**Camera quadcopter for hobby pilots**

**Who and why**
- Club pilots who fly by live video and film as they go. They crash often, and want to repair the aircraft themselves.

**What it is**
- A four-rotor drone with a forward camera, live picture, satellite positioning and a low-battery warning.

**Volume and cost**
- 30 aircraft a year.
- Parts and workshop time: at most €450 each.
- One-off tooling: at most €500 for the whole aircraft.

**Flight**
- Ready to fly, with camera and pack: at most 1.6 kg.
- Lifts 250 g besides its camera, with total thrust still twice the weight.
- Hovers 10 minutes on 80 % of a 3,300 mAh pack, without that extra load.
- The camera sees no blades over at least 80° horizontally.
- Rotor vibration must not upset the flight sensors or the picture.

**Size**
- At most 800 mm wide and 650 mm long, propellers turning.
- At least 20 mm clear under the body, for mown grass.

**Must fit**
- Three-cell, 11.1 V packs with XT60 plugs, from 132 × 43 × 21 to 138 × 47 × 26 mm.
- Action camera: 61 × 35 × 18 mm including the lens, 40 g, 5 V, 0.4 A, with video output.

**Hard use**
- Landings at 5 g, taken on two legs.
- The pack stays in during a tail-first knock of 20 g.
- Flown dry, 0 to 40 °C. Stored without its pack in a parked car at up to 60 °C.

**Service**
- Pack changed without tools.
- A broken arm changed with hex keys, without soldering.

**Open**
- Processes, materials and suppliers.

## Design

**What the brief turns into**

I plan for 1.41 kg ready to fly, an estimate until one is weighed.

- Lift: (1.41 + 0.25) × 9.81 × 2 = 32.6 N, or 8.1 N a rotor.
- Hover: 1.41 × 9.81 / 4 = 3.5 N a rotor.
- Landing, at the brief's mass limit with the extra load: 1.85 × 9.81 × 5 / 2 = 45 N a leg.
- Tail knock: the 278 g pack gives 0.278 × 9.81 × 20 = 55 N. I work with 60 N.

**Propellers first, because they set the size**

Ideal hover power for a 254 mm disc at 3.5 N is about 18 W. I assume half the battery's power becomes useful lift, and 6 W for electronics. Eighty percent of the pack is 29 Wh.

| Propeller | Hover | Length, 48 mm between discs | Verdict |
|---|---|---|---|
| 8 inch | about 9 min | 454 mm | too short a flight |
| 10 inch | about 11.5 min | 556 mm | chosen |
| 12 inch | longer | 658 mm | over 650 mm |

A 2212 motor of 920 rpm/V gives 60 / (2π × 920) = 0.0104 N m per ampere.

| Each rotor | Needs | Has |
|---|---|---|
| Hover torque | 0.15 × 3.5 / 8.3 = 0.06 N m | 0.10 N m steady, at 10 A |
| Full-thrust torque | 0.15 N m for 8.3 N | 0.15 N m peak, at 15 A |
| Controller current | 15 A peak | 30 A |

The propeller sits directly on the motor. Two ball bearings guide the shaft, and a circlip under the lower one keeps lift from drawing it out. The pack can give 99 A against a 60 A peak.

**Arms that can be lost**

| Frame | Why it wins or loses |
|---|---|
| One piece | one broken arm scraps it; motors 459 mm apart exceed a desktop printer |
| Folding arms | pivots bring play, and no folded size is asked for |
| Plug-in arms | chosen: each is a spare part with its motor and plug |

Each arm is a six-sided tube, 24 mm across its ridges with a 1.8 mm wall, pierced by small windows. At the innermost ring of windows its section modulus is about 480 mm³. A landing puts 45 × 156 / 480 = 15 MPa there, against roughly 45 MPa for PETG along its layers. Full thrust gives about 3 MPa.

The tube goes 30 mm into its socket. Thrust and landing both lift its outer end, so it bears on a land in the roof at the mouth and one in the floor at the shoulder. A screw draws it up on the first and a bolt pulls it down on the second. The play, 0.6 mm, lies opposite each land.

The front arms leave the body at 7° and turn 20° forward near mid-length. A straight arm of that length would leave only 16 mm between front and rear discs; the crank makes it 48 mm. A straight arm aimed at the same motor would leave at 18°, and its socket would cut to within 1 mm of the front pillar's centre. The price is a separate left and right arm.

**A body cut open for its battery**

The pack lies in the middle, for balance, and leaves through the tail. That opening separates the rear sockets, so a full-height web joins each to a pillar, and the deck ties the pillars together.

The pack is strapped to a sled. The bay is 144 mm long between end wall and sled wall, and 12 mm of foam takes up the difference between packs. The tallest pack with its strap leaves 0.2 mm under the deck. Two barbs hold the sled, and a pull aft turns them deeper into their catches. At 30 N each, a 3 × 2.6 mm latch sees about 24 MPa. Pinching two tabs frees it.

**Heat below, sensors above**

The speed controllers lie in the tray on 3 mm ribs. Air enters the canopy's vents, passes down four wells, over both faces of the controllers and out through slots.

The satellite board, with the compass, sits under the dome, its centre about 50 mm from the nearest phase wires. The flight board and carrier, 30 g, stand on four pads of 0.5 N/mm: √(2000 / 0.03) / 2π = 41 Hz. Rotors turn at 86 to 133 Hz, so under a third of their vibration should pass. The camera has its own platform on four silicone balls.

**Making thirty a year**

One injection mould would exceed the €500 for tooling. Printing needs none. PLA is cheaper but softens near 60 °C; PETG holds to roughly 75 °C. I assume a bed about 220 mm square.

| Pieces | Material, process | What it asks of the shape |
|---|---|---|
| Body | PETG, printed upright | 209 mm long; props drawn out through the sockets |
| Tray, nose | PETG, printed | separate, since together they are 227 mm long |
| Arms | PETG, printed on the lower flat | layers run along the arm; laid on the bed's diagonal |
| Legs | PETG, printed lying down | a flat outboard face |
| Canopy, dome | PETG, printed upside down | flat tops |
| Deck, carrier, camera platform, buzzer strip | PETG, printed flat | flat undersides; bosses and lugs only on top |
| Sled, transmitter holder | PETG, printed | latches and jaws bend along the layers |
| Distribution and flight boards | FR4, etched and soldered | one 56 mm outline, holes 45 mm apart |

Motors, propellers, controllers, radios, camera, battery, plugs and fasteners are bought. Except at the motors and the buzzer, screws go into brass inserts.

**Wires that let go**

Three phase wires run inside each arm to a keyed MR30 plug. Its socket stands on a tower of the tray at the body's rim, reachable from above. No two sockets on the flight board are alike. The receiver stands on the deck and its aerial on the body, so their lead would tether the deck. A small U.FL plug, rated for about 30 joinings, frees it and passes through 5 mm holes in deck and body. The transmitter's lead is tied down in the tray and unplugged before the sled is drawn.

**Assembly and repair**

1. Melt in the inserts. Fit motor, leads and leg to each arm.
2. Push the arms home, plug first, and screw them from above.
3. Solder the distribution board, power module, controllers and phase sockets as one harness. Fix it in the tray, screw the tray on, and join the phase plugs.
4. Fit nose, deck with flight board, and canopy. Draw the receiver's aerial lead up through the deck and plug it in before the canopy goes on.
5. Slide in the loaded sled, connect it, and fit the propellers last.

To change an arm, lift the canopy, unplug the camera's lead, the receiver's aerial and the leads of the flight board, take off the deck, pull the arm's phase plug and undo two screws. The tray stays on.

**Check against the brief**

| Target | Verdict |
|---|---|
| 30 a year; €500 tooling; €450 each | not shown; printing needs no mould, but parts, print hours and board set-up have to be priced |
| 1.6 kg | to be tested; estimated 1.41 kg |
| 250 g at twice thrust to weight | to be tested; 33.2 N against 32.6 N, and the load would rest on the camera's dampers, which must be sized for it |
| 10 minutes | to be tested; about 11.5 min estimated |
| 80° free of blades | met, 88° from the lens face |
| Vibration | to be tested; the camera mount's frequency isn't worked out yet |
| Live picture, satellite positioning, low-battery warning | to be tested; the bought units have their places, but the circuits of the distribution and flight boards have to be drawn first |
| 800 × 650 mm | met, 713 × 556 mm |
| 20 mm clearance | met, 27 mm under the controllers' ties |
| Pack range | to be tested; the largest pack with its strap has only 0.2 mm to spare in height, and 0.2 mm in width between the sled's rails; if prints bind, bay and sled must grow |
| Camera | size met, 52 + 9 mm of lens = 61 mm, by 35 × 18 mm; the 5 V, 0.4 A converter is specified, but its circuit has to be drawn and tested |
| 5 g landing | to be tested; the arm is at 15 MPa, the socket is unproven |
| 20 g knock | to be tested; sled and transmitter add to the pack's load, so the latch sum must be redone with their weight |
| 0 to 40 °C flight, 60 °C storage | to be tested; PETG chosen for it |
| Pack without tools | met; two tabs, a strap and three plugs, all worked by hand |
| Arm with hex keys, no soldering | to be tested; it takes a spare arm with its own motor and propeller, and the receiver's aerial is unplugged to free the deck |

Still open before release:

- Lift has only 2 % in hand. Above 1.44 kg ready to fly, that target fails, and the prints must lose weight or the motors gain thrust.
- The main line has no fuse, as is usual on hobby multicopters, because a blown one would drop the aircraft. A short after a crash could set the pack on fire. The buyer has yet to be asked which risk to carry.
- Pulling the XT60 plug is the only hard stop, and it lies between the rear propellers. So the flight board is set to stop all motors at a switch on the pilot's remote control, which takes the receiver's sixth channel, and the controllers are bought to stop when their signal fails. Before release, both are to be tried with the propellers off, and the buyer asked whether the plug must move farther from them.
- The legs' ties are meant to break before an arm does. A blow straight up the leg doesn't load them, so there the arm goes first; for side blows their size has to be worked out and tried.

design.py (build123d, millimetres) builds the pieces and their assembly, and ends with product, the parts list, where each made piece names the folder of its shop programs. Its other words: bodies: what moves as one, the first standing still; joins: how the copies of a body hold; joints: a tree, each at 0 in the pose drawn; cables: drawn only; order: each copy with the way it comes from, and how far; show: about six seconds of the product at work; yearly: how many are made in a year; spec: the ratings, loads, sizes and flows of such a product; drives: what moves each axis; tools: tool points with their payload; balances: it walks, flies, swims or balances. Part 1 of 3:

FILE: design.py
"""FPV quadcopter. +x is the aircraft's right, +y its nose, z up; it stands on its four legs."""
import functools
import math
from itertools import accumulate

from build123d import *


UP = (Align.CENTER, Align.CENTER, Align.MIN)
DOWN = (Align.CENTER, Align.CENTER, Align.MAX)
SIDES = (1, -1)  # right, left


def polar(start, length, angle):
    return (start[0] + length * math.cos(math.radians(angle)), start[1] + length * math.sin(math.radians(angle)))


def paired(points):
    """Each place on the right, and its twin on the left."""
    return [(side * p[0], *p[1:]) for p in points for side in SIDES]


def symmetric(half):
    """A closed outline from its right half."""
    return [*half, *[(-a, b) for a, b in half[::-1]]]


# ---- Fasteners
M3_CLOSE, M3_CLEAR, M3_HEAD_ROOM = 3.2, 3.4, 6.4
M3_INSERT, M25_INSERT, INSERT_LENGTH, INSERT_DEPTH = 4.0, 3.5, 4, 6
M25_CLEAR, M25_HEAD_ROOM = 2.9, 5.2
M3_WASHER_D, M3_WASHER_T, M3_WASHER_ROOM = 9, 0.8, 9.6  # ISO 7093: at 0.25 N m a screw presses the plastic with under 9 MPa
TIE_W, TIE_T, TIE_HEAD = 2.5, 1, (4.7, 5, 3.6)
LEG_TIE_W, LEG_TIE_T, LEG_TIE_HEAD = 3.6, 1.2, (6.3, 6.5, 4.6)
LEAD_IN = 0.4
TAPE = 1  # double-sided foam tape

# ---- The three tiers
TRAY_Z, BODY_Z, RIM_Z, CROWN_Z = 28, 49, 81, 122
SKIN, BODY_WALL = 1.6, 2  # walls
FRONT_Y = 104
PLAN = [(0, -82), (18, -80), (35, -75), (50, -67), (62, -56), (69, -41), (66, -27), (58, -15), (49, -2), (44, 12), (42, 32), (43, 54),
        (49, 68), (58, 78), (62, 86), (61, 95), (59, 102), (54, FRONT_Y)]  # right half, from the tail to the flat front
CROWN = [(0, -58), (10, -57), (20, -54), (28, -49), (34, -43), (38, -34), (37, -24), (34, -14), (31, -2), (29, 12), (28, 32), (28, 52),
         (29, 63), (31, 72), (33, 79), (33, 84), (32, 88), (28, 89)]  # the canopy's flat top
CANOPY_ROWS = [(RIM_Z, 0), (92, 0.18), (103, 0.40), (113, 0.67), (CROWN_Z, 1)]  # height, and how far the plan has drawn in toward the crown

# ---- Arms
ARM_Z = 67
ARM_CORNERS, ARM_WALL = 24, 1.8  # six-sided tube, across its side ridges
ARM_HALF = ARM_CORNERS / 2 * math.cos(math.radians(30))
REAR_ROOT, REAR_ANGLE, REAR_LENGTH = (67, -48), -34, 184
FRONT_ROOT, FRONT_ANGLE, FRONT_INNER, CRANK, FRONT_OUTER = (60, 96), 7, 83, 20, 98
SOCKET_DEPTH, SOCKET_PLAY, SOCKET_WALL = 30, 0.3, 2.4
# Thrust and landing both lift the arm: it bears on a land in the socket's roof at the mouth, and on one in the floor at the shoulder, without play.
ROOF_LAND, FLOOR_LAND = 12, 11
SCREW_IN, BOLT_IN = 8, 24  # from the mouth: a screw draws the arm up on the first land, a bolt down on the second
WINDOW_W, WINDOW_H, WINDOW_FIRST, WINDOW_PITCH, WINDOW_PAST_CRANK = 3.2, 5.5, 23, 8.7, 10
REAR_WINDOWS, OUTER_WINDOWS, INNER_WINDOWS = 19, 8, 9
CUP_D, CUP_BORE, CUP_FLOOR, CUP_LIP = 35, 31, -3, 1  # floor and lowest rim, from the arm's axis
FAIRING_FROM, FAIRING_TO, FAIRING_FLARE = 17.2, 8, 3.3  # the arm widens into its cup
SHAFT_ROOM, SHAFT_ROOM_DEPTH, CUP_AIR_D, CUP_AIR_AT = 7, 2, 5.5, 12.5
BED_TURN = 45  # the arms lie along the diagonal of the printer's bed
POST_D = 8  # in the arm, for its screw and its bolt
SLACK_SWAY, SLACK_STEP = 5.5, 21  # the motor's leads lie in waves, so that their plug can be drawn out
RED_BAND_AT, BLUE_BAND_AT = 114, 4  # from the motor; from the crank
REAR_MOTOR = polar(REAR_ROOT, REAR_LENGTH, REAR_ANGLE)
FRONT_CRANK = polar(FRONT_ROOT, FRONT_INNER, FRONT_ANGLE)
FRONT_MOTOR = polar(FRONT_CRANK, FRONT_OUTER, FRONT_ANGLE + CRANK)

# ---- Legs
LEG_AT, LEG_FACE, LEG_RAKE = 23.5, 16.2, 7  # inboard of the motor: the ties' middle and the leg's outboard face; the foot leans inboard
SADDLE_L, SADDLE_W = 17, 22
SADDLE_Z, SADDLE_TIP, TUNNEL_Z, TUNNEL_Y = -15.5, (13.8, -0.5), -12.5, 11.4  # from the arm's axis
LEG_TIE_PITCH = 7.4
LEG_ROWS = [(SADDLE_Z, 13.5, 20), (-30, 13, 20), (-44, 13, 18), (-57, 12, 13.5), (-ARM_Z, 9, 8)]  # height, thickness along the arm, width across it

# ---- Motors (2212, M3 on a 16 x 19 cross) and propellers (10 x 4.5 inch)
MOTOR_D, MOTOR_H, MOTOR_BASE_D, MOTOR_BASE_H, MOTOR_TURN = 28, 25, 26, 3.5, 45
MOTOR_NEAR, MOTOR_FAR = 8, 9.5  # the two pairs of holes, from the axis
MOTOR_HOLES = [(MOTOR_NEAR, 0), (-MOTOR_NEAR, 0), (0, MOTOR_FAR), (0, -MOTOR_FAR)]
MOTOR_GRIP, STUD_D, STUD_L = 4.2, 6, 17
STATOR_D, STATOR_H, STATOR_Z, TEETH, MAGNETS, TUBE_D = 22, 12, 7, 12, 14, 11
SHAFT_D, BEARING_D, BEARING_W, BEARING_ZS, CIRCLIP_T = 4, 9, 4, (1.5, 17), 0.6
PROP_R, PROP_PITCH, HUB_D, HUB_H, PROP_WASHER_T = 127, 114, 13, 7, 1.6
BLADE_ROWS = [(5, 3.5, -3.5, 4.5), (14, 6, -3, 3.6), (28, 9, -5, 2.8), (45, 10.5, -10.5, 2.4), (62, 11, -13, 2.1), (80, 10.5, -12.5, 1.8),
              (98, 9, -9.5, 1.5), (113, 6.5, -6, 1.2), (123, 4, -3, 1), (PROP_R, 1.5, -1, 0.6)]  # radius, leading edge, trailing edge, thickness
PROP_ANGLES = (-44, 27, 29, 117)
SPIN = (1, 1, -1, -1)  # rotors 1 and 2 turn anticlockwise from above

# ---- Body
BODY_FLOOR_Z = BODY_Z + BODY_WALL
BROW = [(FRONT_Y - BODY_WALL, BODY_Z), (111, BODY_Z), (111, 64), (FRONT_Y, RIM_Z), (FRONT_Y - BODY_WALL, RIM_Z)]  # y, z
LEDGE_Y = 123
LEDGE = [(108, BODY_Z), (127, BODY_Z), (127, 53), (LEDGE_Y, 53), (LEDGE_Y, 62), (121, 64), (108, 64)]
LEDGE_HOLLOW = [(105, BODY_Z), (121, BODY_Z), (121, 54), (113, 62), (105, 54)]
BROW_W, LEDGE_W = 117, 104
LATTICE_W, LATTICE_H, LATTICE_ZS = 3.2, 10, (58.5, 71.5)
TAIL_SLOT_XS, WAIST_SLOT_YS = (38, 47, 56), (12, 22, 32, 42, 52)
BAY_HALF, BAY_END, BAY_PLAY = 26.5, 74, 0.3
BAY_AIR_Z = 68
REAR_PILLAR, FRONT_PILLAR = (44, -56), (38, 75)
PILLARS, PILLAR_D, WEB_L = paired([REAR_PILLAR, FRONT_PILLAR]), 9, 15
LOOM_X, LOOM_Y, LOOM_L, LOOM_W = 33.5, 24, 22, 8  # ways up through floor and deck, wide enough for a six-way plug
WIRE_OFFSET, WIRE_PITCH = 5.6, 2.5  # the phase wires pass beside the arm's posts, one above the other
FRONT_WELL, REAR_WELL = (16.5, 88, 19, 19), (37, -11, 17.5, 22)  # x, y, width, length: ways through floor and deck for the phase plugs and the cooling air
WELL_AHEAD, TAIL_AIR_Y = 1, -58
ALARM_AT, ALARM_TURN, ALARM, SOUNDER_D, SOUNDER_H = (-50, -67, 60), -35, (22, 14, 9), 9, 10

# ---- Battery (3 cells, 3300 mAh) and its sled, which takes packs from 132 x 43 x 21 to 138 x 47 x 26
BATTERY, BATTERY_R = (45, 136, 24), 3
BUMPER_T, BUMPER_SQUEEZE = 12, 4  # soft foam takes up the pack's length and keeps the sled on its barbs
SLED_T, SLED_HALF, SLED_NOSE, SLED_TAPER = 2.8, BAY_HALF - BAY_PLAY, BAY_END - 1, (3, 12)
RAIL_W, RAIL_Z = 1.6, 57  # the sled's rails run under lips in the bay
BATTERY_Z = BODY_FLOOR_Z + SLED_T
BATTERY_TAIL = BAY_END - BUMPER_T + BUMPER_SQUEEZE - BATTERY[1]
BATTERY_Y = BATTERY_TAIL + BATTERY[1] / 2
STRAP_W, STRAP_T, STRAP_Z = 20, 1, BODY_FLOOR_Z + 1.2  # it passes under the sled's floor
TAIL_WALL_T, TAIL_WALL_Z, SLED_TAIL = 3, 66, BATTERY_TAIL - 8
LATCH_T, LATCH_H, LATCH_GAP, LATCH_ROOT, BARB, CATCH_Y, CATCH_L = 3, 2.6, 2.4, -47, 1.5, -74, 7.5
BALANCE_PLUG, BALANCE_PLUG_IN = (11.5, 4.5, 7.5), 4.5  # JST XH
TAB_Y, TAB_L, TAB_Z = -87, 7, 57.4
JAW_Z, JAW_H, JAW_LIP = 58, 18, 0.8
HOLDER_W, HOLDER_SCREW_PITCH, HOLDER_SCREW_Z, HOLDER_GRIP = 19, 10, 62.5, 2
SMALL_TAPE = (14, TAPE, 10)
VTX_PLUG, VTX_PLUG_X, VTX_PLUG_IN = (8, 2.6, 13), -5, 6  # servo plug, in the transmitter's underside
VTX_AT, VTX = (6, -88.5, 55), (26, 11, 25)
SMA_D, SMA_PITCH, SMA_AF = 6.35, 0.706, 8  # SMA, 1/4-36
SMA_NECK, SMA_STUD = 4, 5
ELBOW_H, ELBOW_TURN, STEM_D, STEM_SLEEVE = 7, -28, 4, 0.15
STEM = [(0, -4, 0), (1, -17, -4), (5, -31, 3), (10, -44, 19), (14, -52, 39)]  # from the elbow
MUSHROOM_D, MUSHROOM_H, MUSHROOM_LEAN = 31, 17, 18
XT60_AT, XT60_WAY, XT60, XT60_POLES = (-19, -122, 57), (19, 9, -8), (16, 8), 7.2
XT60_SOCKET_L, XT60_PLUG_L, SLEEVE_L = 8, 16, 17

# ---- Tray and what lies in it
TRAY_FLOOR_Z, TRAY_EDGE = TRAY_Z + SKIN, 2
TRAY_SLOT_W, TRAY_SLOT_H, TRAY_SLOT_Z, TRAY_TAIL_X, TRAY_LOBE_YS = 2.4, 10, 38, 17, (-19, -5)
LEAD_PORT_Z = 42
NOSE_W, NOSE_TIP_W, NOSE_SHOULDER_Y, NOSE_SLOPE_Y, NOSE_TIP_Y, NOSE_TIP_Z = 74, 29, 120, 127, 145, 39
NOSE_SCREWS, NOSE_GRIP = paired([(30, 114)]), 4  # up into the ledge
BOARD, BOARD_R, BOARD_T, BOARD_HOLES, BOARD_BOSS_D = 56, 3, 1.6, 45, 8  # both boards
PDB_Y, PDB_Z = 14, 35
PDB_MAIN_PAD, PDB_PLUS_X, PDB_MINUS_X, PDB_PAD_Y = (3.5, -22.5), 10, 15.5, 24.5
PDB_MAIN_HOLE, PDB_MOTOR_HOLE = 3, 1.8
PDB_SIGNAL, PDB_LOOM, PDB_VIDEO, PDB_CAMERA = (25.5, 14), (24.5, 0), (-24.5, -4.5), (-24.5, 4.5)
ESC, ESC_CAP, ESC_TIE_PITCH, ESC_LIFT = (24, 32, 7), 8, 16, 3
FRONT_ESC, REAR_ESC = (16, 72), (25, -44)
MODULE, MODULE_Y, RELIEF_X = (21, 25, 9), -48, 8
VIDEO_LEAD_D, VIDEO_TIE_Y, VIDEO_TIE_Z, RELIEF_T = 1.6, -71, 41.2, 2.4  # the video lead is tied down on a lug of the left rib
MR30, MR30_POLES, MR30_NOSE = (11.5, 5.3, 9), 3.5, 5  # each half of a phase plug
FRONT_TOWER, REAR_TOWER = (FRONT_ESC[0], 94), (REAR_WELL[0], -6.5)  # they hold the controllers' sockets up at the body's rim
TOWER_WALL, PHASE_SOCKET_Z, WIRE_R = 1.8, 67, 6

# ---- Deck and what stands on it
DECK_T, DECK_INSET, LUG_T, LUG_WIDTH = 2, 3.4, 7, 8
DECK_TOP = RIM_Z + DECK_T
DECK_NOTCH = M3_WASHER_ROOM + 0.4  # round the arm screws' washers
FC_Y, FC_BOSS_H, PLATE_T = -22, 4, 2
# Board and carrier, 30 g, on four pads of 0.5 N/mm: 41 Hz, so that under a third of the rotors' 86 to 133 Hz gets through.
FC_PADS, FC_PAD = paired([(17, 17), (17, -17)]), (10, 10, 8)
DAMPER_D, DAMPER_GAP, DAMPER_NECK, DAMPER_LIP_D, DAMPER_LIP_T = 12, 8, 6.5, 8.5, 1.2
CARRIER_Z = DECK_TOP + FC_PAD[2]
FC_Z = CARRIER_Z + PLATE_T + FC_BOSS_H
PH, XH = (2, 4.5, 6), (2.5, 5.75, 7)  # JST series: pitch, width, height
# No two sockets are alike, and the supply's plug is too large for any other. Series, ways, x, y, turn
SOCKETS = {"power": (XH, 6, -8, 23.5, 0), "motors": (PH, 5, 10, 24, 0), "satellite": (PH, 8, 6, -24, 0), "radio": (PH, 4, -24, 7, 90),
           "receiver": (PH, 3, -24, -7, 90), "buzzer": (PH, 2, -9, -24, 0)}
JST_PLUG_PROUD = 2
RADIO = (9, 22, 34)  # it stands beside the bay, under its aerial
RADIO_AT = (-BAY_HALF - SKIN - TAPE - RADIO[0] / 2, 57)
RECEIVER_AT, RECEIVER = (0, 58), (24, 40, 12)
ROD_AT, ROD_D, ROD_TOP = (RADIO_AT[0], 61), 8, 169
ROD_Z = BODY_FLOOR_Z + RADIO[2] + SMA_NECK
NOSE_COAX_AT, NOSE_COAX_WAY = (0, 85), 5  # wide enough for the plug on the aerial's lead
NOSE_AERIAL_Z, NOSE_AERIAL_OUT, NOSE_AERIAL_TIP, NOSE_AERIAL_D = 58, 6, (-41, -11, 37), 6

# ---- Canopy
VENT_W = 1.8
FRONT_VENT_PITCH, FRONT_VENTS, FRONT_VENT_ZS = 7.4, 5, (85, 115)
WAIST_VENT_ZS = (87, 117)
LOBE_VENT_YS, LOBE_VENT_ZS = (-44, -33, -22, -11), (85, 115)
TAIL_VENT_PITCH = 10.4
TAIL_VENTS = [(0, 96, 117), (1, 87, 117), (2, 87, 95), (2, 107, 117)]  # step from the middle, from, to
ROOF_VENTS = paired([(11, 18), (22, 18), (11, 62), (22, 62)])
ROOF_VENT_L = 14
TIE_HOLE_YS = (0, 66)
CANOPY_SCREW_Z, CANOPY_GRIP = 87.5, 3.5
CANOPY_PADS = [(0, 96, 1), (27, -69.5, -1), (-27, -69.5, -1)]  # x, inner face, way out
STRIP_Z, STRIP_Y, STRIP_GRIP, BUZZER_D, BUZZER_H = 101, -63, 8, 12, 8.5
DOME_Y, DOME_H, DOME_R, DOME_FOOT_R, DOME_TOP_R = -24, 13, 27, 31, 21
DOME_SCREWS, GPS_LEAD_Y, GPS = [(21.5, 0), (-21.5, 0), (0, -21.5)], 21, (32, 4, 25, 4)  # board and patch
BUTTON_AT, BUTTON_Z, BUTTON_TOP, BUTTON_D, BUTTON_HEAD_D = (26, -51), 117, 131, 6, 8
CAMERA_Y, CAMERA_DAMPERS = 63, paired([(18, 15), (18, -15)])
CAMERA, LENS_D, LENS_L, CAMERA_PAD_T = (35, 52, 18), 17, 9, 2
PLATFORM_Z = CROWN_Z + DAMPER_GAP
CAMERA_Z = PLATFORM_Z + PLATE_T + CAMERA_PAD_T
CAMERA_BACK, CAMERA_LEAD_Y = 2, -20  # from the platform's middle
CAMERA_AV_PLUG, CAMERA_AV_IN = (5, 3, 7), 4  # in the camera's underside
CAMERA_PLUG_AT, CAMERA_PLUG = (-20, 52, DECK_TOP + 3), (6, 13, 4.4)  # Molex PicoBlade pair


def placed(point, angle, side, z=ARM_Z):
    """A frame on the right or left side, with +X pointing outboard."""
    return Location((side * point[0], point[1], z), (0, 0, angle if side > 0 else 180 - angle))


ROTOR_SIDES = (1, -1, -1, 1)  # front right, rear left, front left, rear right
IS_FRONT = (True, False, True, False)
TIPS = [placed(FRONT_MOTOR, FRONT_ANGLE + CRANK, s) if f else placed(REAR_MOTOR, REAR_ANGLE, s) for s, f in zip(ROTOR_SIDES, IS_FRONT)]
ROOTS = [placed(FRONT_ROOT, FRONT_ANGLE, s) if f else placed(REAR_ROOT, REAR_ANGLE, s) for s, f in zip(ROTOR_SIDES, IS_FRONT)]
ESCS = [Location((s * FRONT_ESC[0], FRONT_ESC[1], TRAY_FLOOR_Z + ESC_LIFT)) if f else Location((s * REAR_ESC[0], REAR_ESC[1], TRAY_FLOOR_Z + ESC_LIFT), (0, 0, 180))
        for s, f in zip(ROTOR_SIDES, IS_FRONT)]
TOWERS = [Pos(s * x, y, PHASE_SOCKET_Z) for s, (x, y) in zip(ROTOR_SIDES, (FRONT_TOWER if f else REAR_TOWER for f in IS_FRONT))]
ALARM_SEAT = Location(ALARM_AT, (0, 0, ALARM_TURN)) * Pos(0, -0.3, 0)
BOARD_CORNERS = paired([(BOARD_HOLES / 2, BOARD_HOLES / 2), (BOARD_HOLES / 2, -BOARD_HOLES / 2)])
# Faces that screws and nuts bear on, with +Z toward the head
CANOPY_SEATS = [Location((x, y + out * CANOPY_GRIP, CANOPY_SCREW_Z), (-90 * out, 0, 0)) for x, y, out in CANOPY_PADS]
STRIP_SEATS = [Location((side * 2 * TAIL_VENT_PITCH, STRIP_Y - STRIP_GRIP, STRIP_Z), (90, 0, 0)) for side in SIDES]
NOSE_SEATS = [Location((x, y, BODY_Z), (180, 0, 0)) for x, y in NOSE_SCREWS]
HOLDER_SEATS = [Location((VTX_AT[0] + side * HOLDER_SCREW_PITCH / 2, SLED_TAIL, HOLDER_SCREW_Z), (90, 0, 0)) for side in SIDES]
BALANCE_SEAT = Location(Plane.YZ) * Pos(0, ALARM[2] / 2, ALARM[0] / 2 - BALANCE_PLUG_IN)
MUSHROOM_SEAT = Location(STEM[-1]) * Rot(0, 0, -ELBOW_TURN) * Rot(MUSHROOM_LEAN, 0, 0)
FLIP = Rot(180, 0, 0)


def normals(half):
    """The outward direction at each point of a half outline."""
    ways = [Vector(1, 0), *((Vector(b) - Vector(p)).normalized() + (Vector(p) - Vector(a)).normalized() for a, p, b in zip(half, half[1:], half[2:])), Vector(-1, 0)]
    return [Vector(w.Y, -w.X).normalized() for w in ways]


def outline(z, half=PLAN, inset=0):
    """The waisted plan at height z, drawn in by inset (one size, or one for each point)."""
    insets = inset if isinstance(inset, list) else [inset] * len(half)
    right = [Vector(*p, z) - n * d for p, n, d in zip(half, normals(half), insets)]
    points = [Vector(-p.X, p.Y, z) for p in right[:0:-1]] + right
    steps = [math.dist(a, b) for a, b in zip(PLAN, PLAN[1:])]
    rate = Vector(-math.dist(half[-1], half[-2]) / steps[-1] * 0.8, 0, 0)
    sides = Edge.make_spline(points, [rate, rate], parameters=[0, *accumulate(steps[::-1] + steps)], scale=False)
    return Face(Wire([sides, Edge.make_line(points[-1], points[0])]))


@functools.cache
def canopy_form(wall=0):
    """The canopy as a solid; with wall, the room inside it."""
    runs = [(Vector(p) - Vector(c)).dot(n) for p, c, n in zip(PLAN, CROWN, normals(PLAN))]
    sections = []
    for k, (z, drawn) in enumerate(CANOPY_ROWS):
        (z0, d0), (z1, d1) = CANOPY_ROWS[max(k - 1, 0)], CANOPY_ROWS[min(k + 1, len(CANOPY_ROWS) - 1)]
        rate = (d1 - d0) / (z1 - z0)
        shift = -wall if k in (0, len(CANOPY_ROWS) - 1) else 0  # the room starts under the rim and ends under the roof
        share = drawn + shift * rate
        half = [(p[0] + (c[0] - p[0]) * share, p[1] + (c[1] - p[1]) * share) for p, c in zip(PLAN, CROWN)]
        sections.append(outline(z + shift, half, [wall * math.hypot(1, run * rate) for run in runs]).outer_wire())
    return Solid.make_loft(sections)


def hexagon(grow=0):
    """Corner radius of the arm's section, with each face moved out by grow."""
    return ARM_CORNERS / 2 + grow / math.cos(math.radians(30))


def insert_holes(places, d, depth=INSERT_DEPTH):
    """Holes for heat-set inserts in the part being built, down each place's -Z, with a lead-in."""
    with Locations(*places):
        Cylinder(d / 2, depth, align=DOWN, mode=Mode.SUBTRACT)
        Cone(d / 2, d / 2 + LEAD_IN, LEAD_IN, align=DOWN, mode=Mode.SUBTRACT)


# ======================================================================== printed pieces
def make_body():
    with BuildPart() as body:
        extrude(outline(BODY_Z), RIM_Z - BODY_Z, dir=(0, 0, 1))
        extrude(outline(BODY_FLOOR_Z, inset=BODY_WALL), RIM_Z, dir=(0, 0, 1), mode=Mode.SUBTRACT)
        for z in LATTICE_ZS:  # two rows of windows
            with Locations(*paired([(x, -68, z) for x in TAIL_SLOT_XS])):
                Box(LATTICE_W, 26, LATTICE_H, mode=Mode.SUBTRACT)
            with Locations(*[(0, y, z) for y in WAIST_SLOT_YS]):
                Box(100, LATTICE_W, LATTICE_H, mode=Mode.SUBTRACT)
        with Locations(ALARM_SEAT):  # flat seat for the cell alarm's tape
            Box(SMALL_TAPE[0] + 2, BODY_WALL, SMALL_TAPE[2], align=(Align.CENTER, Align.MIN, Align.MIN))
        for profile, width in ((BROW, BROW_W), (LEDGE, LEDGE_W)):  # the sloping front and its stepped ledge
            with BuildSketch(Plane.YZ):
                Polygon(*profile, align=None)
            extrude(amount=width / 2, both=True)
        fillet([e for e in body.edges().filter_by(Axis.Z) if e.center().Y > LEDGE_Y + 1], 3)
        with BuildSketch(Plane.YZ):  # the ledge is hollow under a gable
            Polygon(*LEDGE_HOLLOW, align=None)
        extrude(amount=LEDGE_W / 2 - 4, both=True, mode=Mode.SUBTRACT)
        with Locations(*[(x, y, BODY_Z) for x, y in NOSE_SCREWS]):  # ribs for the nose's screws
            Box(PILLAR_D, 2 * PILLAR_D, 13, align=UP)
        with BuildPart():  # what stands on the floor, trimmed to the outer wall
            for root in ROOTS:  # arm sockets
                with BuildSketch(Plane(root * Location(Plane.YZ))):
                    with Locations((0, SOCKET_PLAY)):
                        RegularPolygon(hexagon(SOCKET_PLAY + SOCKET_WALL), 6)
                    with Locations((0, (BODY_Z + RIM_Z) / 2 - ARM_Z)):
                        Rectangle(ARM_CORNERS / 2 + 1, RIM_Z - BODY_Z)
                extrude(amount=-SOCKET_DEPTH - BODY_WALL)
                with Locations(root * Pos(0, 0, BODY_Z - ARM_Z)):
                    Box(6, 2 * hexagon(SOCKET_PLAY + SOCKET_WALL) + 1, RIM_Z - BODY_Z, align=UP)
            with Locations(*paired([(BAY_HALF + SKIN / 2, BAY_END, BODY_Z)])):  # bay walls
                Box(SKIN, BAY_END - PLAN[0][1], RIM_Z - BODY_Z, align=(Align.CENTER, Align.MAX, Align.MIN))
            for side in SIDES:  # lips over the sled's rails; they run out toward the mouth
                for y, out in ((BAY_END, RAIL_W), (LATCH_ROOT, RAIL_W), (LATCH_ROOT - SLED_TAPER[1], 0)):
                    with BuildSketch(Plane.XZ.offset(-y)):
                        x, z = BAY_HALF - out, RAIL_Z + 0.1
                        Polygon(*[(side * a, b) for a, b in ((x, z), (x + RAIL_W, z - RAIL_W), (x + RAIL_W, z + 1.2 + RAIL_W), (x, z + 1.2))][::side], align=None)
                loft(ruled=True)
            with Locations((0, BAY_END + SKIN / 2, BODY_Z)):
                Box(2 * (BAY_HALF + SKIN), SKIN, RIM_Z - BODY_Z, align=UP)
            with Locations(*[(0, y, BAY_AIR_Z) for y in range(-40, 45, 10)]):  # air for the battery
                Box(2 * BAY_HALF + 4, 6, 12, mode=Mode.SUBTRACT)
            with Locations(*[(x, y, BODY_Z) for x, y in PILLARS]):
                Cylinder(PILLAR_D / 2, RIM_Z - BODY_Z, align=UP)
            with Locations(*[placed(REAR_PILLAR, REAR_ANGLE + 90, side, BODY_Z) for side in SIDES]):  # webs from pillar to socket: the rear arms brace each other through the deck
                Box(WEB_L, PILLAR_D, RIM_Z - BODY_Z, align=(Align.MIN, Align.CENTER, Align.MIN))
            extrude(outline(BODY_Z, inset=BODY_WALL / 2), RIM_Z - BODY_Z, dir=(0, 0, 1), mode=Mode.INTERSECT)
        with Locations((0, PLAN[0][1], BODY_FLOOR_Z)):  # mouth of the bay
            Box(2 * BAY_HALF, 14, RIM_Z, align=UP, mode=Mode.SUBTRACT)
        with Locations((0, CATCH_Y + CATCH_L / 2, BODY_FLOOR_Z)):  # catches for the sled's barbs
            Box(2 * (BAY_HALF + SKIN) + 1, CATCH_L, LATCH_H + 1.4, align=UP, mode=Mode.SUBTRACT)
        for root in ROOTS:
            for x, lift in ((-SOCKET_DEPTH, 1), (FLOOR_LAND - SOCKET_DEPTH, 1), (-ROOF_LAND, -1), (8, -1)):  # the play lies opposite each land
                with BuildSketch(Plane(root * Pos(x, 0, lift * SOCKET_PLAY) * Location(Plane.YZ))):
                    RegularPolygon(hexagon(SOCKET_PLAY), 6)
            loft(ruled=True, mode=Mode.SUBTRACT)
            with BuildSketch(Plane(root * Pos(-SOCKET_DEPTH, 0, 0) * Location(Plane.YZ))):  # the wires' way through the shoulder
                RegularPolygon(hexagon(-ARM_WALL), 6)
            extrude(amount=-BODY_WALL, mode=Mode.SUBTRACT)
            with Locations(root * Pos(-SCREW_IN, 0, 0)):
                Cylinder(M3_CLEAR / 2, RIM_Z - ARM_Z, align=UP, mode=Mode.SUBTRACT)
            with Locations(root * Pos(-BOLT_IN, 0, 0)):
                Cylinder(M3_WASHER_ROOM / 2, RIM_Z - ARM_Z, align=UP, mode=Mode.SUBTRACT)
        insert_holes([end for x, y in PILLARS for end in (Pos(x, y, RIM_Z), Pos(x, y, BODY_Z) * FLIP)] + NOSE_SEATS + [root * Pos(-BOLT_IN, 0, -ARM_HALF) for root in ROOTS], M3_INSERT)
        with BuildSketch(Plane.XY.offset(BODY_Z)):  # ways for cables and the tray's air, all beside the bay and ahead of it
            with Locations(*paired([(LOOM_X, LOOM_Y), (LOOM_X, TAIL_AIR_Y)])):
                SlotOverall(LOOM_L, LOOM_W, rotation=90)
            for x, y, *size in (FRONT_WELL, REAR_WELL):
                with Locations(*paired([(x, y + WELL_AHEAD)])):
                    RectangleRounded(size[0], size[1] + 2 * WELL_AHEAD, 2)
        extrude(amount=BODY_WALL, mode=Mode.SUBTRACT)
        for y, d in ((FRONT_Y, NOSE_COAX_WAY), (LEDGE_Y, NOSE_AERIAL_D + 0.2)):  # the receiver's aerial and its lead
            with Locations(Location((0, y, NOSE_AERIAL_Z), (90, 0, 0))):
                Cylinder(d / 2, 16, mode=Mode.SUBTRACT)
    return body.part


def make_tray():
    with BuildPart() as tray:
        loft([outline(TRAY_Z, inset=TRAY_EDGE), outline(TRAY_Z + TRAY_EDGE + 1), outline(BODY_Z)], ruled=True)
        loft([outline(TRAY_FLOOR_Z, inset=TRAY_EDGE + 1), outline(TRAY_FLOOR_Z + TRAY_EDGE, inset=SKIN), outline(BODY_Z + 1, inset=SKIN)], ruled=True, mode=Mode.SUBTRACT)
        with Locations(*paired([(x, -70, TRAY_SLOT_Z) for x in (TRAY_TAIL_X, *TAIL_SLOT_XS)])):  # cooling slots
            Box(TRAY_SLOT_W, 26, TRAY_SLOT_H, mode=Mode.SUBTRACT)
        with Locations(*[(0, y, TRAY_SLOT_Z) for y in TRAY_LOBE_YS]):
            Box(140, TRAY_SLOT_W, TRAY_SLOT_H, mode=Mode.SUBTRACT)
        with Locations(*paired([(28, -77, BODY_Z - 3), (46, 62, BODY_Z - 3)])):  # tie slots under the rim
            Box(8, 8, 1.6, mode=Mode.SUBTRACT)
        with BuildSketch(Plane.XZ.offset(-PLAN[0][1])):  # notch for the battery and video leads
            with Locations((-2, BODY_Z)):
                RectangleRounded(18, 2 * (BODY_Z - LEAD_PORT_Z + 3), 2)
        extrude(amount=4, both=True, mode=Mode.SUBTRACT)
        with Locations(*[(x, y, TRAY_Z) for x, y in PILLARS]):  # screw wells
            Cylinder(PILLAR_D / 2 + 0.3, BODY_Z - TRAY_Z, align=UP)
            Cylinder(M3_HEAD_ROOM / 2, BODY_Z - TRAY_Z - 3, align=UP, mode=Mode.SUBTRACT)
            Cylinder(M3_CLEAR / 2, BODY_Z - TRAY_Z, align=UP, mode=Mode.SUBTRACT)
        with Locations(*[(x, PDB_Y + y, PDB_Z) for x, y in BOARD_CORNERS]):  # bosses for the distribution board
            Cylinder(BOARD_BOSS_D / 2, PDB_Z - TRAY_FLOOR_Z, align=DOWN)
        insert_holes([(x, PDB_Y + y, PDB_Z) for x, y in BOARD_CORNERS], M3_INSERT, PDB_Z - TRAY_FLOOR_Z)
        with Locations(*ESCS):  # each controller stands on two ribs, with air slots between and beside them
            with GridLocations(0, ESC_TIE_PITCH, 1, 2):
                Box(ESC[0], TIE_W + 1, ESC_LIFT, align=DOWN)
            with Locations((0, 0, -ESC_LIFT)):
                with GridLocations(ESC[0] + TIE_T + 0.6, ESC_TIE_PITCH, 2, 2):  # for the ties
                    Box(TIE_T + 0.6, TIE_W + 1, 2 * SKIN, mode=Mode.SUBTRACT)
                Box(ESC[0] - 4, 9, 2 * SKIN, mode=Mode.SUBTRACT)
                with GridLocations(0, ESC[1] - 5, 1, 2):
                    Box(ESC[0] - 4, 4, 2 * SKIN, mode=Mode.SUBTRACT)
        with Locations(*[tower * Pos(0, 0, TRAY_FLOOR_Z - PHASE_SOCKET_Z) for tower in TOWERS]):  # towers, open at the back for the phase wires
            width, depth, height = MR30[0] + 0.2, MR30[1] + 0.2, PHASE_SOCKET_Z + MR30[2] - 2 - TRAY_FLOOR_Z
            Box(width + 2 * TOWER_WALL, depth + 2 * TOWER_WALL, height, align=UP)
            with Locations((0, -TOWER_WALL / 2)):
                Box(width - 2, depth + TOWER_WALL, height, align=UP, mode=Mode.SUBTRACT)
        chamfer([e for face in tray.faces().group_by(Axis.Z)[-1] for e in face.edges()], LEAD_IN)
        with Locations(*TOWERS):  # the socket stands on two ledges
            Box(width, depth, MR30[2], align=UP, mode=Mode.SUBTRACT)
        with Locations((0, PDB_Y, TRAY_FLOOR_Z)):
            with GridLocations(8, 0, 5, 1):
                Box(3, 34, 2 * SKIN, mode=Mode.SUBTRACT)
        with BuildSketch(Plane.XY.offset(TRAY_FLOOR_Z)):  # two ribs behind the power module take a pull on the main leads
            for side in SIDES:
                with Locations((side * RELIEF_X, MODULE_Y - MODULE[1] / 2)):
                    Rectangle(RELIEF_T, MODULE_Y - MODULE[1] / 2 - PLAN[0][1] - SKIN - 0.1, align=(Align.CENTER, Align.MAX))
        extrude(amount=7)
        with Locations((-RELIEF_X, VIDEO_TIE_Y, VIDEO_TIE_Z)):  # lug for the video lead's tie
            Box(RELIEF_T, 9, VIDEO_TIE_Z - TRAY_FLOOR_Z, align=DOWN)
            with Locations((0, 0, -3)):
                Box(RELIEF_T, TIE_W + 1, TIE_T + 0.6, align=DOWN, mode=Mode.SUBTRACT)
    return tray.part


def make_nose():  # apart from the tray, which would be longer than the printer's bed
    with BuildPart() as nose:
        for wall, mode in ((0, Mode.ADD), (SKIN, Mode.SUBTRACT)):
            with BuildPart(mode=mode):
                with BuildSketch(Plane.XY.offset(TRAY_Z + wall)):
                    half = [(NOSE_W / 2 - wall, FRONT_Y), (NOSE_W / 2 - wall, NOSE_SHOULDER_Y - wall / 2), (NOSE_TIP_W / 2 - wall / 2, NOSE_TIP_Y - wall)]
                    Polygon(*symmetric(half), align=None)
                extrude(amount=BODY_Z - TRAY_Z - 2 * wall)
                with BuildSketch(Plane.YZ):
                    Polygon((NOSE_SLOPE_Y - wall / 4, BODY_Z - wall), (NOSE_TIP_Y, NOSE_TIP_Z - 1.2 * wall), (NOSE_TIP_Y, BODY_Z + 1), (NOSE_SLOPE_Y, BODY_Z + 1), align=None)
                extrude(amount=NOSE_W, both=True, mode=Mode.SUBTRACT)
        with BuildSketch(Plane.XZ.offset(-FRONT_Y)):  # pads under the roof for the screws
            with Locations(*[(x, BODY_Z - NOSE_GRIP / 2) for x, y in NOSE_SCREWS]):
                Rectangle(12, NOSE_GRIP)
        extrude(amount=FRONT_Y - NOSE_SHOULDER_Y + 1)
        with Locations(*NOSE_SEATS):  # the screws go in from below
            Cylinder(M3_CLEAR / 2, NOSE_GRIP, align=UP, mode=Mode.SUBTRACT)
        with Locations(*[(x, y, TRAY_Z) for x, y in NOSE_SCREWS]):
            Cylinder(M3_HEAD_ROOM / 2, SKIN, align=UP, mode=Mode.SUBTRACT)
    return nose.part


def make_canopy():
    def vents(plane, places):  # upright slots, cut outward from the plane
        with BuildSketch(plane, mode=Mode.PRIVATE) as sketch:
            for across, low, high in places:
                with Locations((across, (low + high) / 2)):
                    SlotOverall(high - low, VENT_W, rotation=90)
        return sketch.sketch

    with BuildPart() as canopy:
        add(canopy_form())
        with BuildPart(mode=Mode.SUBTRACT):  # the room inside, less its pads
            add(canopy_form(SKIN))
            for x, y, way in CANOPY_PADS:
                with Locations((x, y + way * 8, DECK_TOP + 0.4)):
                    Box(LUG_WIDTH, 16, 40, align=UP, mode=Mode.SUBTRACT)
            with Locations(*paired([(2 * TAIL_VENT_PITCH, STRIP_Y - 8, STRIP_Z - 4.5)])):
                Box(LUG_WIDTH, 16, 30, align=UP, mode=Mode.SUBTRACT)
            with Locations((*BUTTON_AT, BUTTON_Z - 3)):
                Cylinder(BUTTON_HEAD_D / 2 + 2, 10, align=UP, mode=Mode.SUBTRACT)
            with Locations(*[(x, CAMERA_Y + y, CROWN_Z - PLATE_T) for x, y in CAMERA_DAMPERS]):
                Cylinder(DAMPER_D / 2, PLATE_T, align=UP, mode=Mode.SUBTRACT)
        extrude(vents(Plane.XZ.offset(-86), paired([(k * FRONT_VENT_PITCH, *FRONT_VENT_ZS) for k in range(1, FRONT_VENTS + 1)])), 22, dir=(0, 1, 0), mode=Mode.SUBTRACT)
        extrude(vents(Plane.XZ.offset(56), set(paired([(k * TAIL_VENT_PITCH, low, high) for k, low, high in TAIL_VENTS]))), 28, dir=(0, -1, 0), mode=Mode.SUBTRACT)
        extrude(vents(Plane.YZ, [(y, *WAIST_VENT_ZS) for y in WAIST_SLOT_YS] + [(y, *LOBE_VENT_ZS) for y in LOBE_VENT_YS]), 75, both=True, mode=Mode.SUBTRACT)
        with Locations(*[Location((0, y, CANOPY_SCREW_Z), (0, 90, 0)) for y in TIE_HOLE_YS]):
            Cylinder(1.5, 120, mode=Mode.SUBTRACT)
        with BuildSketch(Plane.XY.offset(CROWN_Z)):  # the roof's slots and holes
            with Locations(*ROOF_VENTS):
                SlotOverall(ROOF_VENT_L, VENT_W, rotation=90)
            with Locations(*[(x, CAMERA_Y + y) for x, y in CAMERA_DAMPERS]):
                Circle(DAMPER_NECK / 2)
            with Locations(*[(x, DOME_Y + y) for x, y in DOME_SCREWS]):
                Circle(M25_CLEAR / 2)
            with Locations((0, DOME_Y + GPS_LEAD_Y), (0, CAMERA_Y + CAMERA_LEAD_Y)):
                SlotOverall(15, 6)
        extrude(amount=-PLATE_T, mode=Mode.SUBTRACT)
        with Locations((*ROD_AT, CROWN_Z)):
            Cylinder(ROD_D / 2 + 0.5, CROWN_Z - RIM_Z, align=DOWN, mode=Mode.SUBTRACT)
        with Locations((*BUTTON_AT, BUTTON_Z)):
            Cylinder(BUTTON_HEAD_D / 2 + 0.2, 8, align=UP, mode=Mode.SUBTRACT)
            Cylinder(BUTTON_D / 2 + 0.1, 8, align=DOWN, mode=Mode.SUBTRACT)
        for seats, grip, head, clear in ((CANOPY_SEATS, CANOPY_GRIP, M25_HEAD_ROOM, M25_CLEAR), (STRIP_SEATS, STRIP_GRIP, M3_HEAD_ROOM, M3_CLEAR)):
            with Locations(*seats):
                Cylinder(head / 2, 8, align=UP, mode=Mode.SUBTRACT)
                Cylinder(clear / 2, grip + 1, align=DOWN, mode=Mode.SUBTRACT)
    return canopy.part


def make_dome():  # apart from the canopy, which then prints on its flat roof
    with BuildPart() as dome:
        with BuildSketch(Plane.XZ):
            with BuildLine():
                Polyline((DOME_TOP_R, DOME_H), (0, DOME_H), (0, 0), (DOME_FOOT_R, 0), (DOME_FOOT_R, 0.6))
                Spline((DOME_FOOT_R, 0.6), (DOME_R, 6), (DOME_TOP_R, DOME_H), tangents=((-1, 1), (-1, 1)))
            make_face()
        revolve(axis=Axis.Z)
        with BuildPart(mode=Mode.SUBTRACT):  # the room inside, less three bosses
            with BuildSketch(Plane.XZ):
                Polygon((0, 0), (DOME_R - SKIN, 0), (DOME_R - 2.5, 6.5), (DOME_TOP_R - 1, DOME_H - SKIN), (0, DOME_H - SKIN), align=None)
            revolve(axis=Axis.Z)
            with BuildSketch():
                for x, y in DOME_SCREWS:
                    SlotCenterPoint((1.25 * x, 1.25 * y), (x, y), 6.8)
            extrude(amount=DOME_H, mode=Mode.SUBTRACT)
        insert_holes([Pos(x, y) * FLIP for x, y in DOME_SCREWS], M25_INSERT, INSERT_DEPTH + 1.5)
    return dome.part


def make_deck():
    with BuildPart() as deck:
        extrude(outline(RIM_Z, inset=DECK_INSET), DECK_T, dir=(0, 0, 1))
        with BuildSketch(Plane.XY.offset(RIM_Z)):
            with Locations(*PILLARS):
                Circle(M3_CLEAR / 2)
            with Locations(*[Pos(0, 0, -ARM_Z) * root for root in ROOTS]):  # notches for the arm screws' washers
                SlotCenterToCenter(2 * SCREW_IN, DECK_NOTCH)
            with Locations(*paired([polar(FRONT_ROOT, -SCREW_IN, FRONT_ANGLE)])):  # the front pair is open to the front edge too
                Rectangle(DECK_NOTCH, DECK_NOTCH, align=(Align.CENTER, Align.MIN))
            for x, y, *size in (FRONT_WELL, REAR_WELL):  # the phase plugs and the tray's air
                with Locations(*paired([(x, y)])):
                    RectangleRounded(*size, 2)
            with Locations(*paired([(REAR_WELL[0] + REAR_WELL[2] / 2, REAR_WELL[1] + REAR_WELL[3] / 4)])):
                Rectangle(REAR_WELL[2], REAR_WELL[3] / 2)
            with Locations(*paired([(LOOM_X + LOOM_W / 2, LOOM_Y)])):  # open notches: the deck lifts off past the looms
                RectangleRounded(2 * LOOM_W, 12, 3)
            with Locations((RADIO_AT[0] - 8, RADIO_AT[1])):  # notch for the data radio
                RectangleRounded(RADIO[0] + 17, RADIO[1] + 1, 1)
            with Locations(NOSE_COAX_AT):
                Circle(NOSE_COAX_WAY / 2)
            with Locations((0, 21), (0, -62)):  # air for the battery
                RectangleRounded(38, 18, 4)
        extrude(amount=DECK_T, mode=Mode.SUBTRACT)
        for x, y, way in CANOPY_PADS:  # lugs for the canopy's screws
            with Locations((x, y - way * LUG_T / 2, DECK_TOP)):
                Box(LUG_WIDTH, LUG_T, CANOPY_SCREW_Z + 4 - DECK_TOP, align=UP)
        chamfer(deck.edges().group_by(Axis.Z)[-1], 0.6)
        insert_holes([seat * Pos(0, 0, -CANOPY_GRIP) for seat in CANOPY_SEATS], M25_INSERT, INSERT_DEPTH - 0.5)
    return deck.part


def make_carrier():
    with BuildPart() as carrier:
        with BuildSketch():
            RectangleRounded(BOARD, BOARD, 5)
            Circle(12, mode=Mode.SUBTRACT)
        extrude(amount=PLATE_T)
        with Locations(*BOARD_CORNERS):
            Cylinder(BOARD_BOSS_D / 2, PLATE_T + FC_BOSS_H, align=UP)
        insert_holes([(x, y, PLATE_T + FC_BOSS_H) for x, y in BOARD_CORNERS], M3_INSERT, PLATE_T + FC_BOSS_H)
    return carrier.part


def make_camera_platform():
    x, y = CAMERA_DAMPERS[0]
    with BuildPart() as platform:
        with BuildSketch():
            Rectangle(2 * x, 2 * y + 14)
            with Locations(*CAMERA_DAMPERS):
                Circle(DAMPER_D / 2 + 0.5)
                Circle(DAMPER_NECK / 2, mode=Mode.SUBTRACT)
            with Locations((0, CAMERA_LEAD_Y - 2)):  # notch for the camera's plug
                SlotOverall(12, 8, rotation=90, mode=Mode.SUBTRACT)
        extrude(amount=PLATE_T)
    return platform.part


def make_buzzer_strip():
    with BuildPart() as strip:
        with BuildSketch():
            SlotCenterToCenter(4 * TAIL_VENT_PITCH, 8)
            Circle(BUZZER_D / 2 + 2)
            Circle(BUZZER_D / 2 + 0.1, mode=Mode.SUBTRACT)
            with Locations(*paired([(2 * TAIL_VENT_PITCH, 0)])):
                Circle(M3_CLEAR / 2, mode=Mode.SUBTRACT)
        extrude(amount=PLATE_T + 1)
    return strip.part


def make_battery_sled():
    """The pack is strapped to it outside the aircraft and comes out with it. A pull aft turns the barbs deeper into their catches: only a pinch on both tabs frees it."""
    latch_in = SLED_HALF - LATCH_T
    floor_half, taper_y = latch_in - LATCH_GAP, SLED_NOSE - SLED_TAPER[1]
    with BuildPart() as sled:
        with BuildSketch(Plane.XY.offset(BODY_FLOOR_Z)):  # floor, with a tapered nose
            Polygon(*symmetric([(floor_half, SLED_TAIL), (floor_half, LATCH_ROOT), (SLED_HALF, LATCH_ROOT), (SLED_HALF, taper_y), (SLED_HALF - SLED_TAPER[0], SLED_NOSE)]), align=None)
            for end in SIDES:
                with Locations((0, BATTERY_Y + end * 38)):
                    RectangleRounded(28, 44, 6, mode=Mode.SUBTRACT)
        extrude(amount=SLED_T)
        for side in SIDES:  # rails, which rise from the nose
            for y, drop in ((LATCH_ROOT, 0), (taper_y - SLED_TAPER[1], 0), (taper_y, RAIL_Z - BATTERY_Z)):
                with BuildSketch(Plane.XZ.offset(-y)):
                    x, z = SLED_HALF - RAIL_W, RAIL_Z - drop
                    Polygon(*[(side * a, b) for a, b in ((x, BODY_FLOOR_Z), (SLED_HALF, BODY_FLOOR_Z), (SLED_HALF, z - RAIL_W), (x + 0.6, z - 0.6), (x, z - 0.6))][::side], align=None)
            loft(ruled=True)
        with BuildSketch(Plane.XY.offset(BODY_FLOOR_Z)):  # sprung latches, which bend in under the pack
            Polygon((latch_in, TAB_Y), (SLED_HALF, TAB_Y), (SLED_HALF, CATCH_Y), (BAY_HALF + BARB, CATCH_Y), (BAY_HALF + BARB, CATCH_Y + 1), (SLED_HALF, CATCH_Y + CATCH_L - 1.5),
                    (SLED_HALF, LATCH_ROOT), (latch_in, LATCH_ROOT), align=None)
            mirror(about=Plane.YZ)
        extrude(amount=LATCH_H)
        with Locations(*paired([(latch_in - LATCH_GAP / 2, LATCH_ROOT, BODY_FLOOR_Z)])):  # round roots
            Cylinder(LATCH_GAP / 2, SLED_T, align=UP, mode=Mode.SUBTRACT)
        with Locations(*paired([(SLED_HALF - LATCH_T / 2, TAB_Y + TAB_L / 2, BODY_FLOOR_Z)])):  # pinch tabs
            Box(LATCH_T, TAB_L, TAB_Z - BODY_FLOOR_Z, align=UP)
        with BuildSketch(Plane.XZ.offset(-BATTERY_TAIL)):  # tail wall, over the latches
            Polygon(*symmetric([(floor_half, BATTERY_Z), (SLED_HALF, BATTERY_Z + SLED_HALF - floor_half), (SLED_HALF, TAIL_WALL_Z)]), align=None)
        extrude(amount=TAIL_WALL_T)
        with Locations((VTX_AT[0], SLED_TAIL, BATTERY_Z)):  # boss for the transmitter's holder
            Box(HOLDER_W, BATTERY_TAIL - SLED_TAIL, HOLDER_SCREW_Z + 4.5 - BATTERY_Z, align=(Align.CENTER, Align.MIN, Align.MIN))
        insert_holes(HOLDER_SEATS, M3_INSERT)
        with Locations((0, BATTERY_Y, STRAP_Z)):  # the strap's way under the floor, and its slots
            Box(2 * (SLED_HALF - RAIL_W), STRAP_W + 1, SLED_T, align=DOWN, mode=Mode.SUBTRACT)
            slot = SLED_HALF - RAIL_W - BATTERY[0] / 2 + BATTERY_R
            with Locations(*paired([(SLED_HALF - RAIL_W - slot / 2, 0)])):
                Box(slot, STRAP_W + 1, SLED_T, align=UP, mode=Mode.SUBTRACT)
    return sled.part


def make_transmitter_holder():
    x, y = VTX_AT[:2]
    jaw_back = y + VTX[1] / 2
    with BuildPart() as holder:
        with BuildSketch(Plane.XY.offset(JAW_Z)):
            with Locations((x, y)):  # jaws
                SlotOverall(VTX[0] + 2 * SKIN, VTX[1] + 2 * SKIN)
            with Locations((x, SLED_TAIL)):  # back
                Rectangle(HOLDER_W, SLED_TAIL - y, align=(Align.CENTER, Align.MAX))
            with Locations((x, y)):
                SlotOverall(VTX[0] + 0.2, VTX[1] + 0.2, mode=Mode.SUBTRACT)
            with Locations((x, jaw_back)):  # recess for the tape
                Rectangle(SMALL_TAPE[0] + 0.6, 2 * TAPE, mode=Mode.SUBTRACT)
            with Locations((x, y - VTX[1] / 2)):
                Rectangle(VTX[0] - 2 * JAW_LIP, VTX[1], mode=Mode.SUBTRACT)
        extrude(amount=JAW_H)
        with Locations(*[seat * Pos(0, 0, HOLDER_GRIP) for seat in HOLDER_SEATS]):
            Cylinder(M3_CLEAR / 2, HOLDER_GRIP, align=DOWN, mode=Mode.SUBTRACT)
            Cylinder(M3_HEAD_ROOM / 2, 4, align=UP, mode=Mode.SUBTRACT)
    return holder.part

def arm(path, windows):
    """A six-sided tube along path, from the motor cup at the origin to the socket. windows: (place, heading) of each ring of four."""
    root = Plane(origin=path[-1], x_dir=(Vector(path[-2]) - Vector(path[-1])).normalized())
    with BuildPart() as part:
        for grow, start, mode in ((0, -8, Mode.ADD), (-ARM_WALL, -CUP_D / 2, Mode.SUBTRACT)):
            with BuildLine(mode=Mode.PRIVATE) as line:
                Polyline((start, 0), *path[1:])
            with BuildSketch(Plane.YZ.offset(start)):
                RegularPolygon(hexagon(grow), 6)
            sweep(path=line.wire(), transition=Transition.RIGHT, mode=mode)
            if not grow:
                fillet(part.faces().sort_by_distance(path[-1])[0].edges(), 0.8)  # lead-in
                with BuildPart() as cup:
                    Cylinder(CUP_D / 2, 2 * ARM_HALF)
                    chamfer(cup.edges().group_by(Axis.Z)[0], 1.5)
                for x, flare in ((FAIRING_FROM, 0), (FAIRING_TO, FAIRING_FLARE)):
                    with BuildSketch(Plane.YZ.offset(-x)):
                        Polygon(*symmetric([(ARM_CORNERS / 4 + flare, -ARM_HALF), (ARM_CORNERS / 2 + flare, 0), (ARM_CORNERS / 4 + flare, ARM_HALF)]), align=None)
                loft(ruled=True)
        with Locations((0, 0, CUP_FLOOR)):
            Cylinder(CUP_BORE / 2, 20, align=UP, mode=Mode.SUBTRACT)
        with BuildSketch(Plane.XZ):  # the rim falls toward the tip
            with BuildLine():
                ThreePointArc((-14, ARM_HALF), (2, 4), (CUP_D / 2 + 1, CUP_LIP))
                Polyline((CUP_D / 2 + 1, CUP_LIP), (CUP_D / 2 + 1, 15), (-14, 15), (-14, ARM_HALF))
            make_face()
        extrude(amount=CUP_D, both=True, mode=Mode.SUBTRACT)
        with BuildSketch(Plane.YZ.offset(-CUP_D / 2)):  # the wires' gabled way into the cup
            Polygon(*symmetric([(5, CUP_FLOOR), (5, CUP_FLOOR + 4), (1, CUP_FLOOR + 8)]), align=None)
        extrude(amount=5, mode=Mode.SUBTRACT)
        with Locations((0, 0, CUP_FLOOR)):  # room under the shaft's end
            Cylinder(SHAFT_ROOM / 2, SHAFT_ROOM_DEPTH, align=DOWN, mode=Mode.SUBTRACT)
        for width, depth in ((M3_CLEAR, MOTOR_GRIP), (M3_WASHER_ROOM, -ARM_HALF)):  # slots take the 16 x 19 cross either way round, so that the motor's leads face the arm
            with BuildSketch(Plane.XY.offset(CUP_FLOOR - MOTOR_GRIP)):
                with PolarLocations((MOTOR_NEAR + MOTOR_FAR) / 2, 4, MOTOR_TURN):
                    SlotCenterToCenter(MOTOR_FAR - MOTOR_NEAR, width)
            extrude(amount=depth, mode=Mode.SUBTRACT)
        with Locations(*[(*polar((0, 0), CUP_AIR_AT, angle), CUP_FLOOR) for angle in (-90, 0, 90)]):  # air under the notches of the motor's base
            Cylinder(CUP_AIR_D / 2, ARM_HALF, align=DOWN, mode=Mode.SUBTRACT)
        with Locations(*[Pos(*place) * Rot(0, 0, heading) * Rot(tilt, 0, 0) for place, heading in windows for tilt in (30, -30)]):
            Box(WINDOW_W, ARM_CORNERS, WINDOW_H, mode=Mode.SUBTRACT)
        bolt, screw = (root.from_local_coords((SOCKET_DEPTH - depth, 0, 0)) for depth in (BOLT_IN, SCREW_IN))
        with Locations(bolt, screw):
            Cylinder(POST_D / 2, 2 * ARM_HALF)
        with Locations(bolt):
            Cylinder(M3_CLEAR / 2, 30, mode=Mode.SUBTRACT)
        insert_holes([screw + Vector(0, 0, ARM_HALF)], M3_INSERT)
    return part.part


def on_diagonal(shape):
    with BuildPart() as part:
        add(shape, rotation=(0, 0, BED_TURN))
    return part.part


def cranked_arm():
    crank = (-FRONT_OUTER, 0)
    return arm([(0, 0), crank, polar(crank, -FRONT_INNER - SOCKET_DEPTH, -CRANK)],
               [((-WINDOW_FIRST - k * WINDOW_PITCH, 0), 0) for k in range(OUTER_WINDOWS)]
               + [(polar(crank, -WINDOW_PAST_CRANK - k * WINDOW_PITCH, -CRANK), -CRANK) for k in range(INNER_WINDOWS)])


def make_rear_arm():
    return on_diagonal(arm([(0, 0), (-REAR_LENGTH - SOCKET_DEPTH, 0)], [((-WINDOW_FIRST - k * WINDOW_PITCH, 0), 0) for k in range(REAR_WINDOWS)]))


def make_right_front_arm():
    return on_diagonal(cranked_arm())


def make_left_front_arm():
    return on_diagonal(mirror(cranked_arm(), about=Plane.XZ))


def make_leg():
    """One rigid print with its saddle; in a crash its ties break and spare the arm. Its origin is on the arm's axis, between the ties, and its flat outboard face stands upright."""
    face = lambda z: LEG_AT - LEG_FACE + (z - SADDLE_Z) * math.tan(math.radians(LEG_RAKE))
    with BuildPart(mode=Mode.PRIVATE) as raked:
        with BuildSketch(Plane.YZ):  # saddle
            half = [(SADDLE_W / 2, SADDLE_Z), (TUNNEL_Y, TUNNEL_Z), SADDLE_TIP]
            Polygon(*symmetric(half), align=None)
            RegularPolygon(hexagon(), 6, mode=Mode.SUBTRACT)
        extrude(amount=SADDLE_L / 2, both=True)
        with BuildSketch(Plane.XZ):  # it butts where the arm widens into its cup
            Polygon((face(SADDLE_Z), SADDLE_Z), (SADDLE_L, SADDLE_Z), (SADDLE_L, 0), (LEG_AT - FAIRING_FROM, 0), (LEG_AT - FAIRING_FROM, -ARM_HALF), (face(-ARM_HALF), -ARM_HALF), align=None)
        extrude(amount=ARM_CORNERS, both=True, mode=Mode.SUBTRACT)
        for z, thick, wide in LEG_ROWS:
            with BuildSketch(Plane.XY.offset(z)):
                with Locations((face(z) - thick / 2, 0)):
                    RectangleRounded(thick, wide, 2.5)
        loft()
        with BuildSketch(Plane.XZ):  # tunnels for the ties, gabled on the side that is printed last
            half, high = LEG_TIE_W / 2 + 0.4, LEG_TIE_T + 0.6
            with Locations(*paired([(LEG_TIE_PITCH / 2, TUNNEL_Z)])):
                Polygon((half, 0), (-half, 0), (-half - high / 2, -high / 2), (-half, -high), (half, -high), align=None)
        extrude(amount=ARM_CORNERS, both=True, mode=Mode.SUBTRACT)
    with BuildPart() as leg:
        add(raked.part, rotation=(0, -LEG_RAKE, 0))
    return leg.part


# ======================================================================== circuit boards
def bare_board(wire_holes=()):
    with BuildPart() as board:
        with BuildSketch():
            RectangleRounded(BOARD, BOARD, BOARD_R)
            with Locations(*BOARD_CORNERS):
                Circle(M3_CLOSE / 2, mode=Mode.SUBTRACT)
            for d, places in wire_holes:
                with Locations(*paired(places)):
                    Circle(d / 2, mode=Mode.SUBTRACT)
        extrude(amount=BOARD_T)
    return board.part


def make_distribution_board():
    return bare_board([(PDB_MAIN_HOLE, [PDB_MAIN_PAD]), (PDB_MOTOR_HOLE, [(x, ahead * PDB_PAD_Y) for x in (PDB_PLUS_X, PDB_MINUS_X) for ahead in SIDES])])


def make_flight_board():
    return bare_board()


# ======================================================================== bought units
def make_motor_base():
    with BuildPart() as base:
        with BuildSketch():
            Circle(MOTOR_BASE_D / 2)
            with PolarLocations(MOTOR_BASE_D / 2, 4, 45):  # air and leads
                Circle(4.5, mode=Mode.SUBTRACT)
            with Locations(*MOTOR_HOLES):
                Circle(3 / 2, mode=Mode.SUBTRACT)
        extrude(amount=MOTOR_BASE_H)
        Cylinder(TUBE_D / 2, BEARING_ZS[1] + BEARING_W, align=UP)
        Cylinder(BEARING_D / 2 - 0.7, MOTOR_H, align=UP, mode=Mode.SUBTRACT)
        Cylinder(BEARING_D / 2, BEARING_ZS[0] + BEARING_W, align=UP, mode=Mode.SUBTRACT)
        with Locations((0, 0, BEARING_ZS[1])):
            Cylinder(BEARING_D / 2, BEARING_W, align=UP, mode=Mode.SUBTRACT)
    return base.part


def make_motor_stator():
    with BuildPart() as stator:
        with BuildSketch(Plane.XY.offset(STATOR_Z)):  # laminated core
            Circle(STATOR_D / 2)
            Circle(STATOR_D / 2 - 0.8, mode=Mode.SUBTRACT)
            with PolarLocations(STATOR_D / 2, TEETH, 180 / TEETH):
                Rectangle(3, 1.2, mode=Mode.SUBTRACT)
            Circle(TUBE_D / 2 + 1.3)
            Circle(TUBE_D / 2, mode=Mode.SUBTRACT)
        extrude(amount=STATOR_H)
        with Locations((0, 0, STATOR_Z + STATOR_H / 2)):  # a coil on each tooth
            with PolarLocations(STATOR_D / 2 - 2.5, TEETH):
                Box(4, 3.2, STATOR_H + 4)
    return stator.part


def make_motor_bell():
    top = BEARING_ZS[1] + BEARING_W
    with BuildPart() as bell:
        with BuildSketch(Plane.XZ):
            Polygon((0, 0), (SHAFT_D / 2, 0), (SHAFT_D / 2, top), (2.8, top), (2.8, top + 1), (MOTOR_D / 2 - 1.2, top + 1), (MOTOR_D / 2 - 1.2, MOTOR_BASE_H + 0.5),
                    (MOTOR_D / 2, MOTOR_BASE_H + 0.5), (MOTOR_D / 2, top + 1.5), (MOTOR_D / 2 - 1.5, MOTOR_H - 1.2), (6, MOTOR_H - 1), (6, MOTOR_H), (STUD_D / 2, MOTOR_H),
                    (STUD_D / 2, MOTOR_H + STUD_L - 0.6), (STUD_D / 2 - 0.6, MOTOR_H + STUD_L), (0, MOTOR_H + STUD_L), align=None)
            with Locations((SHAFT_D / 2, BEARING_ZS[0] - CIRCLIP_T / 2)):  # the circlip's groove
                Rectangle(0.8, CIRCLIP_T, mode=Mode.SUBTRACT)
        revolve(axis=Axis.Z)
        with Locations((0, 0, top + 2)):  # air windows between the spokes
            with PolarLocations(9.3, 6):
                Cylinder(2.5, 4, mode=Mode.SUBTRACT)
        with Locations((0, 0, STATOR_Z + STATOR_H / 2)):
            with PolarLocations(STATOR_D / 2 + 1.2, MAGNETS):
                Box(1.8, 4, STATOR_H)
    return bell.part


def ring(bore, outside, height):
    with BuildPart() as part:
        with BuildSketch():
            Circle(outside / 2)
            Circle(bore / 2, mode=Mode.SUBTRACT)
        extrude(amount=height)
    return part.part
